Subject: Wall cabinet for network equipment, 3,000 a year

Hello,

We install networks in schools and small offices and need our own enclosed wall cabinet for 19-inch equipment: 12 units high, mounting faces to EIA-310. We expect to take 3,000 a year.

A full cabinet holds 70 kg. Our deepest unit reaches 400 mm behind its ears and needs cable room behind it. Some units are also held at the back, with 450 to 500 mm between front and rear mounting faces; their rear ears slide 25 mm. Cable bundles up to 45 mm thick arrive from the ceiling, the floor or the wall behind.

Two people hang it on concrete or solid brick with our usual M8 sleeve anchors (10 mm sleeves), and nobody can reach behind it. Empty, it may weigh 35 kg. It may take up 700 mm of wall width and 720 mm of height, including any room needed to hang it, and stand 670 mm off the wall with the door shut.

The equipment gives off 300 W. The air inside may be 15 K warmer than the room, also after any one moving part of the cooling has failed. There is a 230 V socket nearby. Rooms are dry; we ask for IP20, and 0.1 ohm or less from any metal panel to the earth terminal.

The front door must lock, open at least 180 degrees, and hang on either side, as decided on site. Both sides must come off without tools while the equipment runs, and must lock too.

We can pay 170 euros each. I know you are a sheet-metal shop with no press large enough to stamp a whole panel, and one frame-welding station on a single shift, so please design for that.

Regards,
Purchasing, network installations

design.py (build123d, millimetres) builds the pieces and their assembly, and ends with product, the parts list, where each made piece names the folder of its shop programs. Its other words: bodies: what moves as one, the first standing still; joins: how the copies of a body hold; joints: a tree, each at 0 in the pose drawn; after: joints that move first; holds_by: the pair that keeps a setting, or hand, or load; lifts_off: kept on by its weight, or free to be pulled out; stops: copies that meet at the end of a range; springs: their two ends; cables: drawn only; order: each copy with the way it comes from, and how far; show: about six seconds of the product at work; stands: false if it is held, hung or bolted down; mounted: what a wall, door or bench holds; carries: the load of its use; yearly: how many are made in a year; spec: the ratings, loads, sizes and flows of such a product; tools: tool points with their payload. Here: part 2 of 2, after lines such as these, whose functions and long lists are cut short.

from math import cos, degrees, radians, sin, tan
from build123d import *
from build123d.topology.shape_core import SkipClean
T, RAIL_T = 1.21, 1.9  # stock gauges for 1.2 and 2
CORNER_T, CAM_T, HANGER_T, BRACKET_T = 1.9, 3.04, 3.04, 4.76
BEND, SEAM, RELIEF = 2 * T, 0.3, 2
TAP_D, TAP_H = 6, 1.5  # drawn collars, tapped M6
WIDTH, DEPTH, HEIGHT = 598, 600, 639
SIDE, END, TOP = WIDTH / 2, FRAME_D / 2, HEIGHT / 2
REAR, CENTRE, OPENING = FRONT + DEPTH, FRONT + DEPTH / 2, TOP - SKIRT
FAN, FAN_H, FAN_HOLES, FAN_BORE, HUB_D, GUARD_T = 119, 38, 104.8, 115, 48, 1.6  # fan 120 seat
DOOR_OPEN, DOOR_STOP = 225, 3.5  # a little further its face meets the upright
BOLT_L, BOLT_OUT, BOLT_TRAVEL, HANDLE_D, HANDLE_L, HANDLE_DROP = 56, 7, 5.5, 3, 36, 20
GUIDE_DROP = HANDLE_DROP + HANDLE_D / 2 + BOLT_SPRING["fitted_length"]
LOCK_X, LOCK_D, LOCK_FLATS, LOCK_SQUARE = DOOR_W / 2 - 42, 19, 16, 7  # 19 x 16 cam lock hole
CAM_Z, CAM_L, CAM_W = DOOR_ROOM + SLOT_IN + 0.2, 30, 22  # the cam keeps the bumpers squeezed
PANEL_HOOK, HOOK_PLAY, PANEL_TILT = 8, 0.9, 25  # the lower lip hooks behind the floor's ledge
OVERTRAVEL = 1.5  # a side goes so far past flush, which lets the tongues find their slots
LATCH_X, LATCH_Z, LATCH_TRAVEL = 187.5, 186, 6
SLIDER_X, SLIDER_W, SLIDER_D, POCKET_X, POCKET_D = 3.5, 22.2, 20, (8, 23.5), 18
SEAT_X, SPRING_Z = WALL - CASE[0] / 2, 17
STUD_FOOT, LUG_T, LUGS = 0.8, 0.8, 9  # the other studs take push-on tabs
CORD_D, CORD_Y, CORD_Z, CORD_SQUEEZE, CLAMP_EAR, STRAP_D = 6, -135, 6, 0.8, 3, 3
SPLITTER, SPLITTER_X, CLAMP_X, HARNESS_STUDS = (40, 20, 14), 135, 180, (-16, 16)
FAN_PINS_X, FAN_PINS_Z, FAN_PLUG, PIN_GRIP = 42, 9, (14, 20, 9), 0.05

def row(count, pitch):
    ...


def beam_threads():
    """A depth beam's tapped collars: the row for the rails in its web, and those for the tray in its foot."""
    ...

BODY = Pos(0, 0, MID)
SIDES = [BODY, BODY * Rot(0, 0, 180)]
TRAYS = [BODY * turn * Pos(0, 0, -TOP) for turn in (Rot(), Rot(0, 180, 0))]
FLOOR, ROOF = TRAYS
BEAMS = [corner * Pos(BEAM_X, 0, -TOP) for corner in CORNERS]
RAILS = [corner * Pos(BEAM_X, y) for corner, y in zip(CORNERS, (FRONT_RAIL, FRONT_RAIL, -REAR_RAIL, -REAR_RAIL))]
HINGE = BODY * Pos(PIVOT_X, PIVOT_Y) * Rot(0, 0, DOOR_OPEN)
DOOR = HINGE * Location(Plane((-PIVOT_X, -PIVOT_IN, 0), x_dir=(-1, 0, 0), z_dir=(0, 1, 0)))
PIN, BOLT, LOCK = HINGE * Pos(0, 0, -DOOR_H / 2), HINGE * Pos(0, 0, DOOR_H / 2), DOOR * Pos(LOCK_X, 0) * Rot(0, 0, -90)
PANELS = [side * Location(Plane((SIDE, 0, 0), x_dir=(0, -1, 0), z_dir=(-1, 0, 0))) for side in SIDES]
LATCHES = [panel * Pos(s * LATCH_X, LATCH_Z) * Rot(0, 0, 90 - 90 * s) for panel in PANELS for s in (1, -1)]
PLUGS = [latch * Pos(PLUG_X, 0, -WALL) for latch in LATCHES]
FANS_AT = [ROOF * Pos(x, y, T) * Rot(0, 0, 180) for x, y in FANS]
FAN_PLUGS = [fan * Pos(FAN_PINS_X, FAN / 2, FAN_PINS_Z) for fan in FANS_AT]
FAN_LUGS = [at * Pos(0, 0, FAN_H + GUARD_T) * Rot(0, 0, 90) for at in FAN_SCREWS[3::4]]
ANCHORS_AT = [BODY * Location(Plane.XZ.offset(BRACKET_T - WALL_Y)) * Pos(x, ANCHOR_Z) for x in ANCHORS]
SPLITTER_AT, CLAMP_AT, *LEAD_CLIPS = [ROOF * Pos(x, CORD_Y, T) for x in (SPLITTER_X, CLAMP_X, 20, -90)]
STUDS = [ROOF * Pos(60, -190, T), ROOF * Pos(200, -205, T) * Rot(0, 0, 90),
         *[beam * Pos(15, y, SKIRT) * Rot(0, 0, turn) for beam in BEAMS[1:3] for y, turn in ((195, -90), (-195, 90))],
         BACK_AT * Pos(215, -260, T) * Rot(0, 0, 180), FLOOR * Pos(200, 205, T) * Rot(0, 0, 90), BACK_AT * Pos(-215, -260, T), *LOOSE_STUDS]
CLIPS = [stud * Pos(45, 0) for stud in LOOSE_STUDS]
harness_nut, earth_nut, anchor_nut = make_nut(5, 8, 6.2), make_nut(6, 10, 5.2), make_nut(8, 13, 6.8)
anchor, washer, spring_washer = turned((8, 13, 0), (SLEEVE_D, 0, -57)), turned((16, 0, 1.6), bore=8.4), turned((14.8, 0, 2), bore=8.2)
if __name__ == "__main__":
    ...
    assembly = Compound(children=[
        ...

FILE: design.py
        *[at * Pos(0, 0, 1.6) * spring_washer for at in ANCHORS_AT],  # Spring washer
        *[at * Pos(0, 0, 3.6) * anchor_nut for at in ANCHORS_AT],  # Anchor nut
    ])


def spot(place, *point):
    return list((place * Pos(*point)).position)


def way(place, *direction):
    return list((place * Pos(*direction)).position - place.position)


def copies(name, *numbers):
    return [f"{name}-{n}" for n in numbers]


def every(name, count):
    return copies(name, *range(1, count + 1))

def made(folder, material="steel DC01", finish="white paint"):
    return {"folder": folder, "material": material, "finish": finish}


def bought(name, finish="zinc steel", **more):
    return {"bought": name, "finish": finish, **more}


def thread(male, d, pitch, start, end):
    return [{"male": male, "d": d, "pitch": pitch, "from": [0, 0, start], "to": [0, 0, end]}]


def put(names, place=BODY, *moves):
    return {"put": names, "path": [way(place, *move) for move in moves]}


def earth_point(n):
    return [f"Earth stud-{n}", f"Earth lug-{n}" if n <= LUGS else f"Earth tab-{n - LUGS}", f"Toothed washer-{n}", f"Earth nut-{n}"]


def earth_steps(*numbers, parts=slice(4)):
    return [put([name], STUDS[n - 1], (0, 0, 20)) for n in numbers for name in earth_point(n)[parts]]


def lug_end(body, n, leaving=1):
    return [body, spot(STUDS[n - 1], 20, 0, STUD_FOOT + 2), way(STUDS[n - 1], leaving, 0, 0)]


def clipped(body, n):
    return [body, spot(CLIPS[n - 1], 3, 0, STRAP_D), way(CLIPS[n - 1], -1, 0, 0)]


def cord_at(place, x, y=0, z=CORD_Z):
    return ["frame", spot(place, x, y, z), way(place, -1, 0, 0)]


def plug_end(n):
    return ["frame", spot(FAN_PLUGS[n - 1], 0, FAN_PLUG[1], 0), way(FAN_PLUGS[n - 1], 0, -1, 0)]


def latch_steps(n):
    at = LATCHES[n - 1]
    return [{"group": f"latch {n}", "steps": [{"put": [f"Latch slider-{n}"]}, put([f"Latch spring-{n}"], at, (-40, 0, 0))]},
            put([f"@latch {n}"], at, (-18, 0, 0), (0, 0, 23), (-120, 0, 0), (0, 0, 100)), put([f"Latch lock-{n}", f"Latch lock plug-{n}"], at, (0, 0, -25))]


def beam_group(n):
    return {"group": f"beam {n}", "steps": [{"put": [f"Depth beam-{n}"]}, put([f"{hand} corner bracket-{n}" for hand in HANDS], BEAMS[n - 1], (50, 0, 0))]}


def tray_steps(n):
    return [put(copies("Cover nut", 2 * n - 1, 2 * n), TRAYS[n - 1], (0, 0, 50)), put([f"Cable cover-{n}"], TRAYS[n - 1], (0, 0, -20)), put(copies("Cover screw", 2 * n - 1, 2 * n), TRAYS[n - 1], (0, 0, -20))]


def wire(finish, *through, d=2):
    return {"d": d, "finish": finish, "through": list(through)}


EARTH = "#9acd32 plastic"
SIDE_NAMES, HANDS = ("right side", "left side"), ("Right", "Left")
LOOSE_PANELS = ("Door-1", *every("Side panel", 2))
BEAM_POSTS = {1: (3, 1), 2: (4, 2), 3: (1, 3), 4: (2, 4)}  # the uprights at each depth beam's right and left bracket
TILT_AT = [spot(side, SIDE - BEND, 0, BEND - OPENING) for side in SIDES]
PAST_FLUSH = degrees(OVERTRAVEL / (2 * OPENING))
DOOR_LOCK, LATCH_LOCK = "keyed cam lock 19 x 16, quarter turn", "snap-in miniature lock cylinder 12 mm, quarter turn"
FAN_NAME = "fan 120 x 38 230 V 22 W 97 CFM 85 Pa, impedance protected, holes tapped M4"

product = {
    "name": "12U wall-mount rack cabinet",
    "yearly": 3000,
    "pieces": {
        "Floor": made("floor"), "Roof": made("roof"), "Upright": made("upright"),
        "Depth beam": {**made("depth_beam"), "threads": [{"male": False, "d": TAP_D, "pitch": 1, "from": spot(at, 0, 0, 0), "to": spot(at, 0, 0, T + TAP_H)} for at in beam_threads()]},
        **{f"{hand} corner bracket": made(f"{hand.lower()}_corner_bracket") for hand in HANDS}, "Hanger plate": made("hanger_plate", "mild steel S235"),
        "Front beam": made("front_beam"), "Rear beam": made("rear_beam"), "Back panel": made("back_panel"),
        "Back cover": made("back_cover"), "Cable cover": made("cable_cover"), "Rail": made("rail"), "Door": made("door"),
        "Side panel": made("side_panel"), "Wall bracket": made("wall_bracket", "mild steel S235"), "Bolt guide": made("bolt_guide"),
        "Pivot pin": made("pivot_pin", "mild steel S235"), "Bolt collar": made("bolt_collar"),
        "Spring bolt": made("spring_bolt", "free-cutting steel 11SMnPb30", "zinc steel"),
        "Door cam": made("door_cam", "mild steel S235", "zinc steel"),
        "Bolt spring": made("bolt_spring", "stainless steel 304", "stainless steel"),
        "Latch spring": made("latch_spring", "stainless steel 304", "stainless steel"),
        "Latch housing": made("latch_housing", "ABS", "#2b2b2d plastic"),
        "Latch slider": made("latch_slider", "acetal (POM)", "black plastic"),
        "Cover screw": bought("ISO7045 M4x6", "blackened steel"), **{name: bought("ISO7045 M4x10", "blackened steel") for name in ("Fan screw", "Guard screw")},
        "Cam screw": bought("ISO7045 M5x10"), "Hanger nut": bought("CLINCH M6"), "Cover nut": bought("CLINCH M4"),
        **{name: bought(f"serrated truss head screw M6 x {length}", "blackened steel", material="steel", threads=thread(True, 6, 1, 0, -length))
           for name, length in (("Tray screw", 8), ("Rail screw", 8), ("Securing screw", 14))},  # the teeth lock them, and earth the rails
        "Harness nut": bought("ISO7040 M5"), "Earth nut": bought("ISO4032 M6"), "Anchor nut": bought("ISO4032 M8"),
        "Cam washer": bought("serrated conical lock washer M5", material="spring steel"),
        "Anchor washer": bought("ISO7089 M8"), "Spring washer": bought("spring lock washer M8", material="spring steel"),
        "Anchor": bought("sleeve anchor M8 x 70", material="steel", threads=thread(True, 8, 1.25, 13, 0)),
        "Thrust washer": bought("NYLON M5", "black plastic"), "Bumper": bought("FOOT 8x3.5", "black rubber"),
        "Bolt handle": bought("slotted spring pin ISO 8752 3 x 36", "blackened steel", material="spring steel"),
        "Door lock": bought(DOOR_LOCK, "chrome", material="zinc", threads=thread(True, LOCK_D, 1, 0, CAM_Z - 1)),
        "Door lock plug": bought(DOOR_LOCK, "chrome", material="zinc", threads=thread(False, 5, 0.8, CAM_Z + CAM_T - 0.2, CAM_Z - 10)),
        "Door lock nut": bought("cam lock nut M19 x 1", material="steel", threads=thread(False, LOCK_D, 1, 0, 4)),
        "Latch lock": bought(LATCH_LOCK, "#2b2b2d paint", material="zinc"), "Latch lock plug": bought(LATCH_LOCK, "#2b2b2d paint", material="zinc"),
        "Key": bought("key", "nickel", material="brass"),
        "Fan": bought(FAN_NAME, "black paint", material="aluminium", grams=400,
                      threads=[{"male": False, "d": 4, "pitch": 0.7, "from": [x, y, 0], "to": [x, y, FAN_H]} for x in row(2, FAN_HOLES) for y in row(2, FAN_HOLES)]),
        "Fan rotor": bought(FAN_NAME, "black plastic", material="PBT", grams=100),
        "Finger guard": bought("wire finger guard for fan 120", "chrome", material="steel"),
        "Cord splitter": bought("moulded Y junction of a fan cord set, 3 x 0.75 mm2 sheathed, 250 V, with earth tails", "black plastic", material="PVC V0"),
        "Fan plug": bought("moulded fan plug, 2 poles, 250 V", "black plastic", material="PVC V0"),
        **{name: bought(f"two-screw cord clamp for 6 mm cord, {half}", "black plastic", material="PA6 V0") for name, half in (("Cord clamp", "base"), ("Clamp bar", "bar"))},
        "Harness stud": bought("weld stud M5 x 16", "copper", material="mild steel", threads=thread(True, 5, 0.8, STUD_FOOT, 16)),
        "Lead clip": bought("self-adhesive cable clip 6 mm", "white plastic", material="PA6"),
        "Strap clip": bought("self-adhesive cable clip 3 mm", "white plastic", material="PA6"),
        "Mains plug": bought("mains plug with earth, 250 V, fuse 3 A", "black plastic", material="PVC"),
        "Earth stud": bought("weld stud M6 x 12", "copper", material="mild steel", threads=thread(True, 6, 1, STUD_FOOT, 12)),
        "Earth lug": bought("crimp ring terminal M6", "tin", material="copper"), "Earth ring": bought("crimp ring terminal M4", "tin", material="copper"),
        "Earth tab": bought("earth tab M6 with 6.3 push-on terminal", "tin", material="brass"),  # door and sides come off without a tool
        "Toothed washer": bought("toothed lock washer M6", material="spring steel"), "Guard washer": bought("toothed lock washer M4", material="spring steel"),
    },
    "bodies": {
        "frame": ["Floor-1"],
        "door": ["Door-1", "Pivot pin-1", "Bolt collar-1", "Bolt guide-1", "Bolt spring-1", "Door lock-1", "Door lock nut-1", *every("Bumper", 2), "Strap clip-1", *earth_point(LUGS + 1)],
        "bolt": ["Spring bolt-1", "Bolt handle-1"],
        "cam": ["Door lock plug-1", "Door cam-1", "Cam washer-1", "Cam screw-1"],
        **{side: [f"Side panel-{p}", f"Strap clip-{p + 1}", *earth_point(LUGS + 1 + p), *[f"Latch {name}-{n}" for name in ("housing", "lock", "spring") for n in (2 * p - 1, 2 * p)]]
           for p, side in enumerate(SIDE_NAMES, 1)},
        **{f"slider {n}": [f"Latch slider-{n}"] for n in (1, 2, 3, 4)},
        **{f"plug {n}": [f"Latch lock plug-{n}"] for n in (1, 2, 3, 4)},
        **{f"rotor {n}": [f"Fan rotor-{n}"] for n in (1, 2)},
    },

    # MIG seams in the frame and in the corners of roof, floor and door, a plug weld on the pivot pin, stud welds; spot welds on the
    # bolt's guide and collar, and through back panel and rear beams, 20 apart where they take in the hanger plates
    "joins": [
        *[pair for b, posts in BEAM_POSTS.items() for hand, u in zip(HANDS, posts) for pair in (
            [f"Upright-{u}", f"Depth beam-{b}", "weld"], [f"{hand} corner bracket-{b}", f"Depth beam-{b}", "weld"],
            [f"{hand} corner bracket-{b}", f"Upright-{u}", "weld"])],
        *[[f"Upright-{u}", f"Front beam-{b}", "weld"] for u in (1, 2) for b in (1, 2)],
        *[[f"Depth beam-{d}", f"{end} beam-{b}", "weld"] for d, b in ((1, 1), (4, 1), (2, 2), (3, 2)) for end in ("Front", "Rear")],
        *[["Back panel-1", other, "weld"] for other in ("Rear beam-1", "Rear beam-2", "Upright-3", "Upright-4", *every("Hanger plate", 2))],
        ["Hanger plate-1", "Upright-4", "weld"], ["Hanger plate-2", "Upright-3", "weld"],
        *[[f"Hanger nut-{n}", f"Hanger plate-{n}", "press"] for n in (1, 2)],
        *[[f"Cover nut-{2 * n - k}", sheet, "press"] for n, sheet in enumerate(("Floor-1", "Roof-1", "Back panel-1"), 1) for k in (0, 1)],
        *[[name, "Door-1", "weld"] for name in ("Pivot pin-1", "Bolt collar-1", "Bolt guide-1")], ["Bolt handle-1", "Spring bolt-1", "press"],
        *[[bumper, "Door-1", "glue"] for bumper in every("Bumper", 2)],
        *[[clip, on, "glue"] for clip, on in zip(every("Strap clip", 3), LOOSE_PANELS)],
        *[[stud, on, "weld"] for stud, on in zip(every("Earth stud", len(STUDS)),
                                                  ("Roof-1", "Roof-1", *copies("Depth beam", 2, 2, 3, 3), "Back panel-1", "Floor-1", "Back panel-1", *LOOSE_PANELS))],
        *[[stud, "Roof-1", "weld"] for stud in every("Harness stud", 4)], *[[clip, "Roof-1", "glue"] for clip in every("Lead clip", 2)],
        *[[f"Fan plug-{n}", f"Fan-{n}", "press"] for n in (1, 2)],
        *[[f"Latch housing-{n}", f"Side panel-{(n + 1) // 2}", "snap"] for n in (1, 2, 3, 4)],
        *[[f"Latch lock-{n}", f"Latch housing-{n}", "snap"] for n in (1, 2, 3, 4)],
        *[[loose, "Floor-1", "rests"] for loose in ("Key-1", "Key-2", "Mains plug-1")],
    ],
    # The rails are set 20 at a time by moving their screws, to 508 apart, and the door can be turned over and hung on the left,
    # with its strap on the left beam's stud; both stand as delivered here
    "joints": [
        {"name": "door", "type": "hinge", "on": "frame", "moves": "door", "at": spot(HINGE, 0, 0, 0), "axis": [0, 0, -1],
         "range": [-DOOR_STOP, DOOR_OPEN], "holds_by": "hand"},
        {"name": "door lock", "type": "hinge", "on": "door", "moves": "cam", "at": spot(LOCK, 0, 0, 0), "axis": way(LOCK, 0, 0, 1),
         "range": [0, 90], "holds_by": ["Door lock plug-1", "Door lock-1"]},
        {"name": "bolt", "type": "slide", "on": "door", "moves": "bolt", "at": spot(BOLT, 0, 0, 0), "axis": [0, 0, -1], "range": [0, BOLT_TRAVEL]},
        # A side rocks on the floor's ledge, in the hand that lifts it off, and both its latches hold it shut
        *[{"name": side, "type": "hinge", "on": "frame", "moves": side, "at": TILT_AT[p], "axis": way(SIDES[p], 0, 1, 0), "range": [-PAST_FLUSH, PANEL_TILT],
           "after": {**{f"latch {2 * p + n}": LATCH_TRAVEL for n in (1, 2)}, **({"door": DOOR_OPEN} if p == 0 else {})}, "lifts_off": True,
           "holds_by": [f"Latch slider-{2 * p + 1}", f"Upright-{3 * p + 1}"]} for p, side in enumerate(SIDE_NAMES)],
        *[{"name": f"latch {n}", "type": "slide", "on": SIDE_NAMES[n > 2], "moves": f"slider {n}", "at": spot(at, 15, 0, 10),
           "axis": way(at, -1, 0, 0), "range": [0, LATCH_TRAVEL]} for n, at in enumerate(LATCHES, 1)],
        *[{"name": f"side lock {n}", "type": "hinge", "on": SIDE_NAMES[n > 2], "moves": f"plug {n}", "at": spot(at, 0, 0, 0),
           "axis": way(at, 0, 0, -1), "range": [0, 90], "holds_by": [f"Latch lock plug-{n}", f"Latch lock-{n}"]} for n, at in enumerate(PLUGS, 1)],
        *[{"name": f"fan {n}", "type": "hinge", "on": "frame", "moves": f"rotor {n}", "at": spot(at, 0, 0, 20), "axis": [0, 0, -1]}
          for n, at in enumerate(FANS_AT, 1)],
    ],
    "stops": [
        {"joint": "door", "at": DOOR_OPEN, "between": ["Door-1", "Upright-2"]},  # through the door's two bumpers
        {"joint": "door", "at": -DOOR_STOP, "between": ["Door-1", "Upright-1"]},
        *[{"joint": "bolt", "at": at, "between": ["Bolt handle-1", "Bolt guide-1"]} for at in (0, BOLT_TRAVEL)],
        *[{"joint": side, "at": -PAST_FLUSH, "between": [f"Side panel-{p + 1}", f"Depth beam-{3 - p}"]} for p, side in enumerate(SIDE_NAMES)],
        *[{"joint": f"latch {n}", "at": at, "between": [f"Latch slider-{n}", f"Latch {stop}-{n}"]}
          for n in (1, 2, 3, 4) for at, stop in ((0, "housing"), (LATCH_TRAVEL, "lock"))],
    ],
    "springs": [
        {"copy": "Bolt spring-1", "from": ["door", spot(BOLT, 0, 0, -GUIDE_DROP)], "to": ["bolt", spot(BOLT, 0, 0, -HANDLE_DROP - HANDLE_D / 2)]},
        *[{"copy": f"Latch spring-{n}", "from": [SIDE_NAMES[n > 2], spot(at, SEAT_X, 0, SPRING_Z)], "to": [f"slider {n}", spot(at, SLIDER_X, 0, SPRING_Z)]}
          for n, at in enumerate(LATCHES, 1)],
    ],
    "cables": [  # the cord, the fans' sheathed leads, the earth tails of the cord set, which have slack, then the earth straps
        wire("black rubber", ["frame", spot(FLOOR, -135, 120, 10), [-1, 0, 0]], ["frame", spot(FLOOR, -238, 40, 22), [0, -1, 0]],
             ["frame", spot(FLOOR, -238, CORD_Y, 130), [0, 0, 1]], ["frame", spot(ROOF, 238, CORD_Y, 60), [0, 0, 1]],
             cord_at(CLAMP_AT, 6), cord_at(SPLITTER_AT, SPLITTER[0] / 2), d=CORD_D),
        wire("black rubber", cord_at(SPLITTER_AT, -SPLITTER[0] / 2, 6), plug_end(1), d=CORD_D),
        wire("black rubber", cord_at(SPLITTER_AT, -SPLITTER[0] / 2), *[cord_at(clip, 0) for clip in LEAD_CLIPS], plug_end(2), d=CORD_D),
        wire(EARTH, cord_at(SPLITTER_AT, -SPLITTER[0] / 2, -6), ["frame", spot(ROOF, 85, -160, 12), way(ROOF, 1, -1, 0)],
             ["frame", spot(ROOF, 115, -180, 12), [0, -1, 0]], lug_end("frame", 1, -1)),
        *[wire(EARTH, cord_at(SPLITTER_AT, -SPLITTER[0] / 2, y, 12), *[cord_at(clip, 0, 0, 13) for clip in clips],
               ["frame", spot(at, 20, 0, 2), way(at, -1, 0, 0)]) for at, y, clips in zip(FAN_LUGS, (4, 0), ([], LEAD_CLIPS))],
        *[wire(EARTH, lug_end("frame", start), *via, lug_end(body, n, -1), d=STRAP_D) for start, body, n, via in (  # all clear of the equipment
            (4, "frame", 2, [["frame", spot(BODY, -240, -150, 274), [1, 0, 0.5]]]),
            (7, "frame", 8, [["frame", spot(BODY, 186, 250, -274), [0, -1, -1]]]),
            (5, "door", LUGS + 1, [["frame", spot(BODY, 266, -170, 240), [0, -1, -1]], ["frame", spot(BODY, 255, -297, 230), [-0.5, -1, -1.5]],
                                   ["door", spot(DOOR, -265, 100, 42), way(DOOR, 0.3, -1, -0.7)], clipped("door", 1)]),
            (6, "right side", LUGS + 2, [["frame", spot(BODY, 268, 60, 110), [0, -1, 0]], clipped("right side", 2)]),
            (3, "left side", LUGS + 3, [["frame", spot(BODY, -268, 60, 110), [0, -1, 0]], clipped("left side", 3)]))],
    ],
    "order": [
        {"put": ["Front beam-1"]}, beam_group(1), put(["@beam 1"], BODY, (0, 600, 0)), beam_group(4), put(["@beam 4"], BODY, (0, 600, 0)),
        put(["Rear beam-1"], BODY, (0, 60, 0)),
        {"group": "back", "steps": [{"put": ["Back panel-1"]}, *[put(names, BODY, (0, 40, 0)) for names in (
            copies("Cover nut", 5, 6), every("Hanger plate", 2), every("Hanger nut", 2))]]},
        put(["@back"], BODY, (0, 40, 0)), put(every("Upright", 2), BODY, (0, 0, 60)),
        *[put([f"Upright-{n}"], BODY, (x, 0, 0), (0, 0, 60)) for n, x in ((3, 2), (4, -2))],  # over the tongues, then clamped against the back's edges
        beam_group(2), put(["@beam 2"], BODY, (0, 0, 60)), beam_group(3), put(["@beam 3"], BODY, (0, 0, 60)),
        put(["Front beam-2", "Rear beam-2"], BODY, (0, 0, 60)), *earth_steps(3, 4, 5, 6, 7, 9, parts=slice(1)),
        put(every("Rail", 4), BODY, (0, 0, 650)),
        *[put(copies("Rail screw", 2 * n + 1, 2 * n + 2), at, (-30, 0, 0)) for n, at in enumerate(RAILS)],
        put(["Back cover-1"], BODY, (0, -600, 0)), put(copies("Cover screw", 5, 6), BODY, (0, -30, 0)),
        *earth_steps(3, 4, 5, 6, 7, 9, parts=slice(1, 4)),
        {"group": "floor", "steps": [{"put": ["Floor-1"]}, *earth_steps(8), *tray_steps(1)]},
        put(["@floor"], BODY, (0, 0, -60)), put(every("Tray screw", 8), BODY, (0, 0, -20)),
        *[step for p, side in enumerate(SIDE_NAMES) for step in (
            {"group": side, "steps": [{"put": [f"Side panel-{p + 1}"]}, *earth_steps(LUGS + 2 + p), put([f"Strap clip-{p + 2}"], PANELS[p], (0, 0, 20)),
                                      put(copies("Latch housing", 2 * p + 1, 2 * p + 2), PANELS[p], (0, 0, -30))]},
            put([f"@{side}"], SIDES[p], (0, 0, 15), (60, 0, 0)))],
        *[step for n in (1, 2, 3, 4) for step in latch_steps(n)],  # on the line these go into the loose sides, which are hung with them held back
        put(["Thrust washer-1"], BODY, (0, 0, 20)),
        {"group": "door", "steps": [
            {"put": ["Door-1"]}, put(["Pivot pin-1"], BODY, (0, 0, -20)), put(["Bolt collar-1"], BODY, (0, 0, 20)),
            put(["Bolt guide-1"], BOLT, (0, 0, -20), (-20, 0, 0), (0, 40, 0)), *earth_steps(LUGS + 1),
            put(["Bolt spring-1"], BOLT, (-12.5, 0, 0), (0, 30, 0)), put(["Spring bolt-1"], BOLT, (0, 0, 60)),
            put(["Bolt handle-1"], BOLT, (-25, 0, 0), (0, 30, 0)),
            put(["Door lock-1", "Door lock plug-1"], DOOR, (0, 0, -40)), *[put([name], DOOR, (0, 0, 40)) for name in ("Door lock nut-1", "Door cam-1", "Cam washer-1", "Cam screw-1")],
            put([*every("Bumper", 2), "Strap clip-1"], DOOR, (0, 0, 20))]},
        put(["@door"], BODY, (0, 0, 20), (100, -100, 0)),  # on the line it goes in after the roof, tilted, with its bolt held back
        {"group": "roof", "steps": [
            {"put": ["Roof-1"]}, put(every("Harness stud", 4), ROOF, (0, 0, 20)), *earth_steps(1, 2, parts=slice(1)), *earth_steps(1, 2, parts=slice(1, 4)),
            *[put([f"Fan-{n}", f"Fan rotor-{n}"], ROOF, (0, 0, 60)) for n in (1, 2)], put(every("Finger guard", 2), ROOF, (0, 0, 20)),
            put(every("Fan screw", 8), ROOF, (0, 0, -20)), put(every("Earth ring", 2), ROOF, (0, 0, 20)),
            *[put(every(name, 8), ROOF, (0, 0, 20)) for name in ("Guard washer", "Guard screw")],
            put(["Cord splitter-1", "Cord clamp-1", *every("Lead clip", 2)], ROOF, (0, 0, 40)), put(["Clamp bar-1"], ROOF, (0, 0, 20)),
            put(every("Harness nut", 4), ROOF, (0, 0, 20)),
            put(every("Fan plug", 2), ROOF, (0, -12, 0), (0, 0, 50)), *tray_steps(2)]},
        put(["@roof"], BODY, (0, 0, 60)), put(copies("Tray screw", *range(9, 17)), BODY, (0, 0, 20)),
        put(["Key-1", "Key-2", "Mains plug-1"], BODY, (0, 0, 80), (0, -500, 0)),
        # On site the bracket stays on the wall, and the cabinet is lifted onto it
        {"group": "wall", "steps": [
            {"put": ["Wall bracket-1"]}, put(every("Anchor", 4), BODY, (0, 30, 0)),
            *[put(every(name, 4), BODY, (0, -20, 0)) for name in ("Anchor washer", "Spring washer", "Anchor nut")]]},
        put(["@wall"], BODY, (0, 0, -40), (0, 40, 0)), put(every("Securing screw", 2), BODY, (0, -30, 0), (0, 0, -40), (0, -600, 0)),
    ],
    "show": [
        {"move": {"fan 1": 1080, "fan 2": 1080}, "seconds": 1, "steady": True},
        {"move": {"door": DOOR_OPEN}, "seconds": 1.6}, {"move": {"door lock": 90}, "seconds": 0.5},
        {"move": {f"latch {n}": LATCH_TRAVEL for n in (1, 2, 3, 4)}, "seconds": 0.5},
        {"move": {side: PANEL_TILT for side in SIDE_NAMES}, "seconds": 1.2}, {"move": {side: 0 for side in SIDE_NAMES}, "seconds": 1},
        {"move": {f"latch {n}": 0 for n in (1, 2, 3, 4)}, "seconds": 0.3}, {"move": {f"side lock {n}": 90 for n in (1, 2, 3, 4)}, "seconds": 0.5},
    ],
    "carries": [{"on": every("Rail", 4), "newtons": 785}],
    "stands": False, "mounted": ["Wall bracket-1", *every("Anchor", 4)],
    "spec": {
        "size": [None, None, HEIGHT], "grams": 26400, "rated_kg": 80,
        "volts": 230, "watts": 44, "ip": 20,
        "mates": [["Rail-1", "rack 19 posts"], ["Roof-1", "fan 120 seat"]],
        # The left side: a finger in the pocket of each of its two sliders tips it out, then it lifts off
        "swap": {"pull": [-1, 0, 0], "grip": "Latch slider-3", "release": "latch 3", "tools": False},
        "air": {"in": [0, -1, 0], "watts": 400, "rise": 15},
    },
}
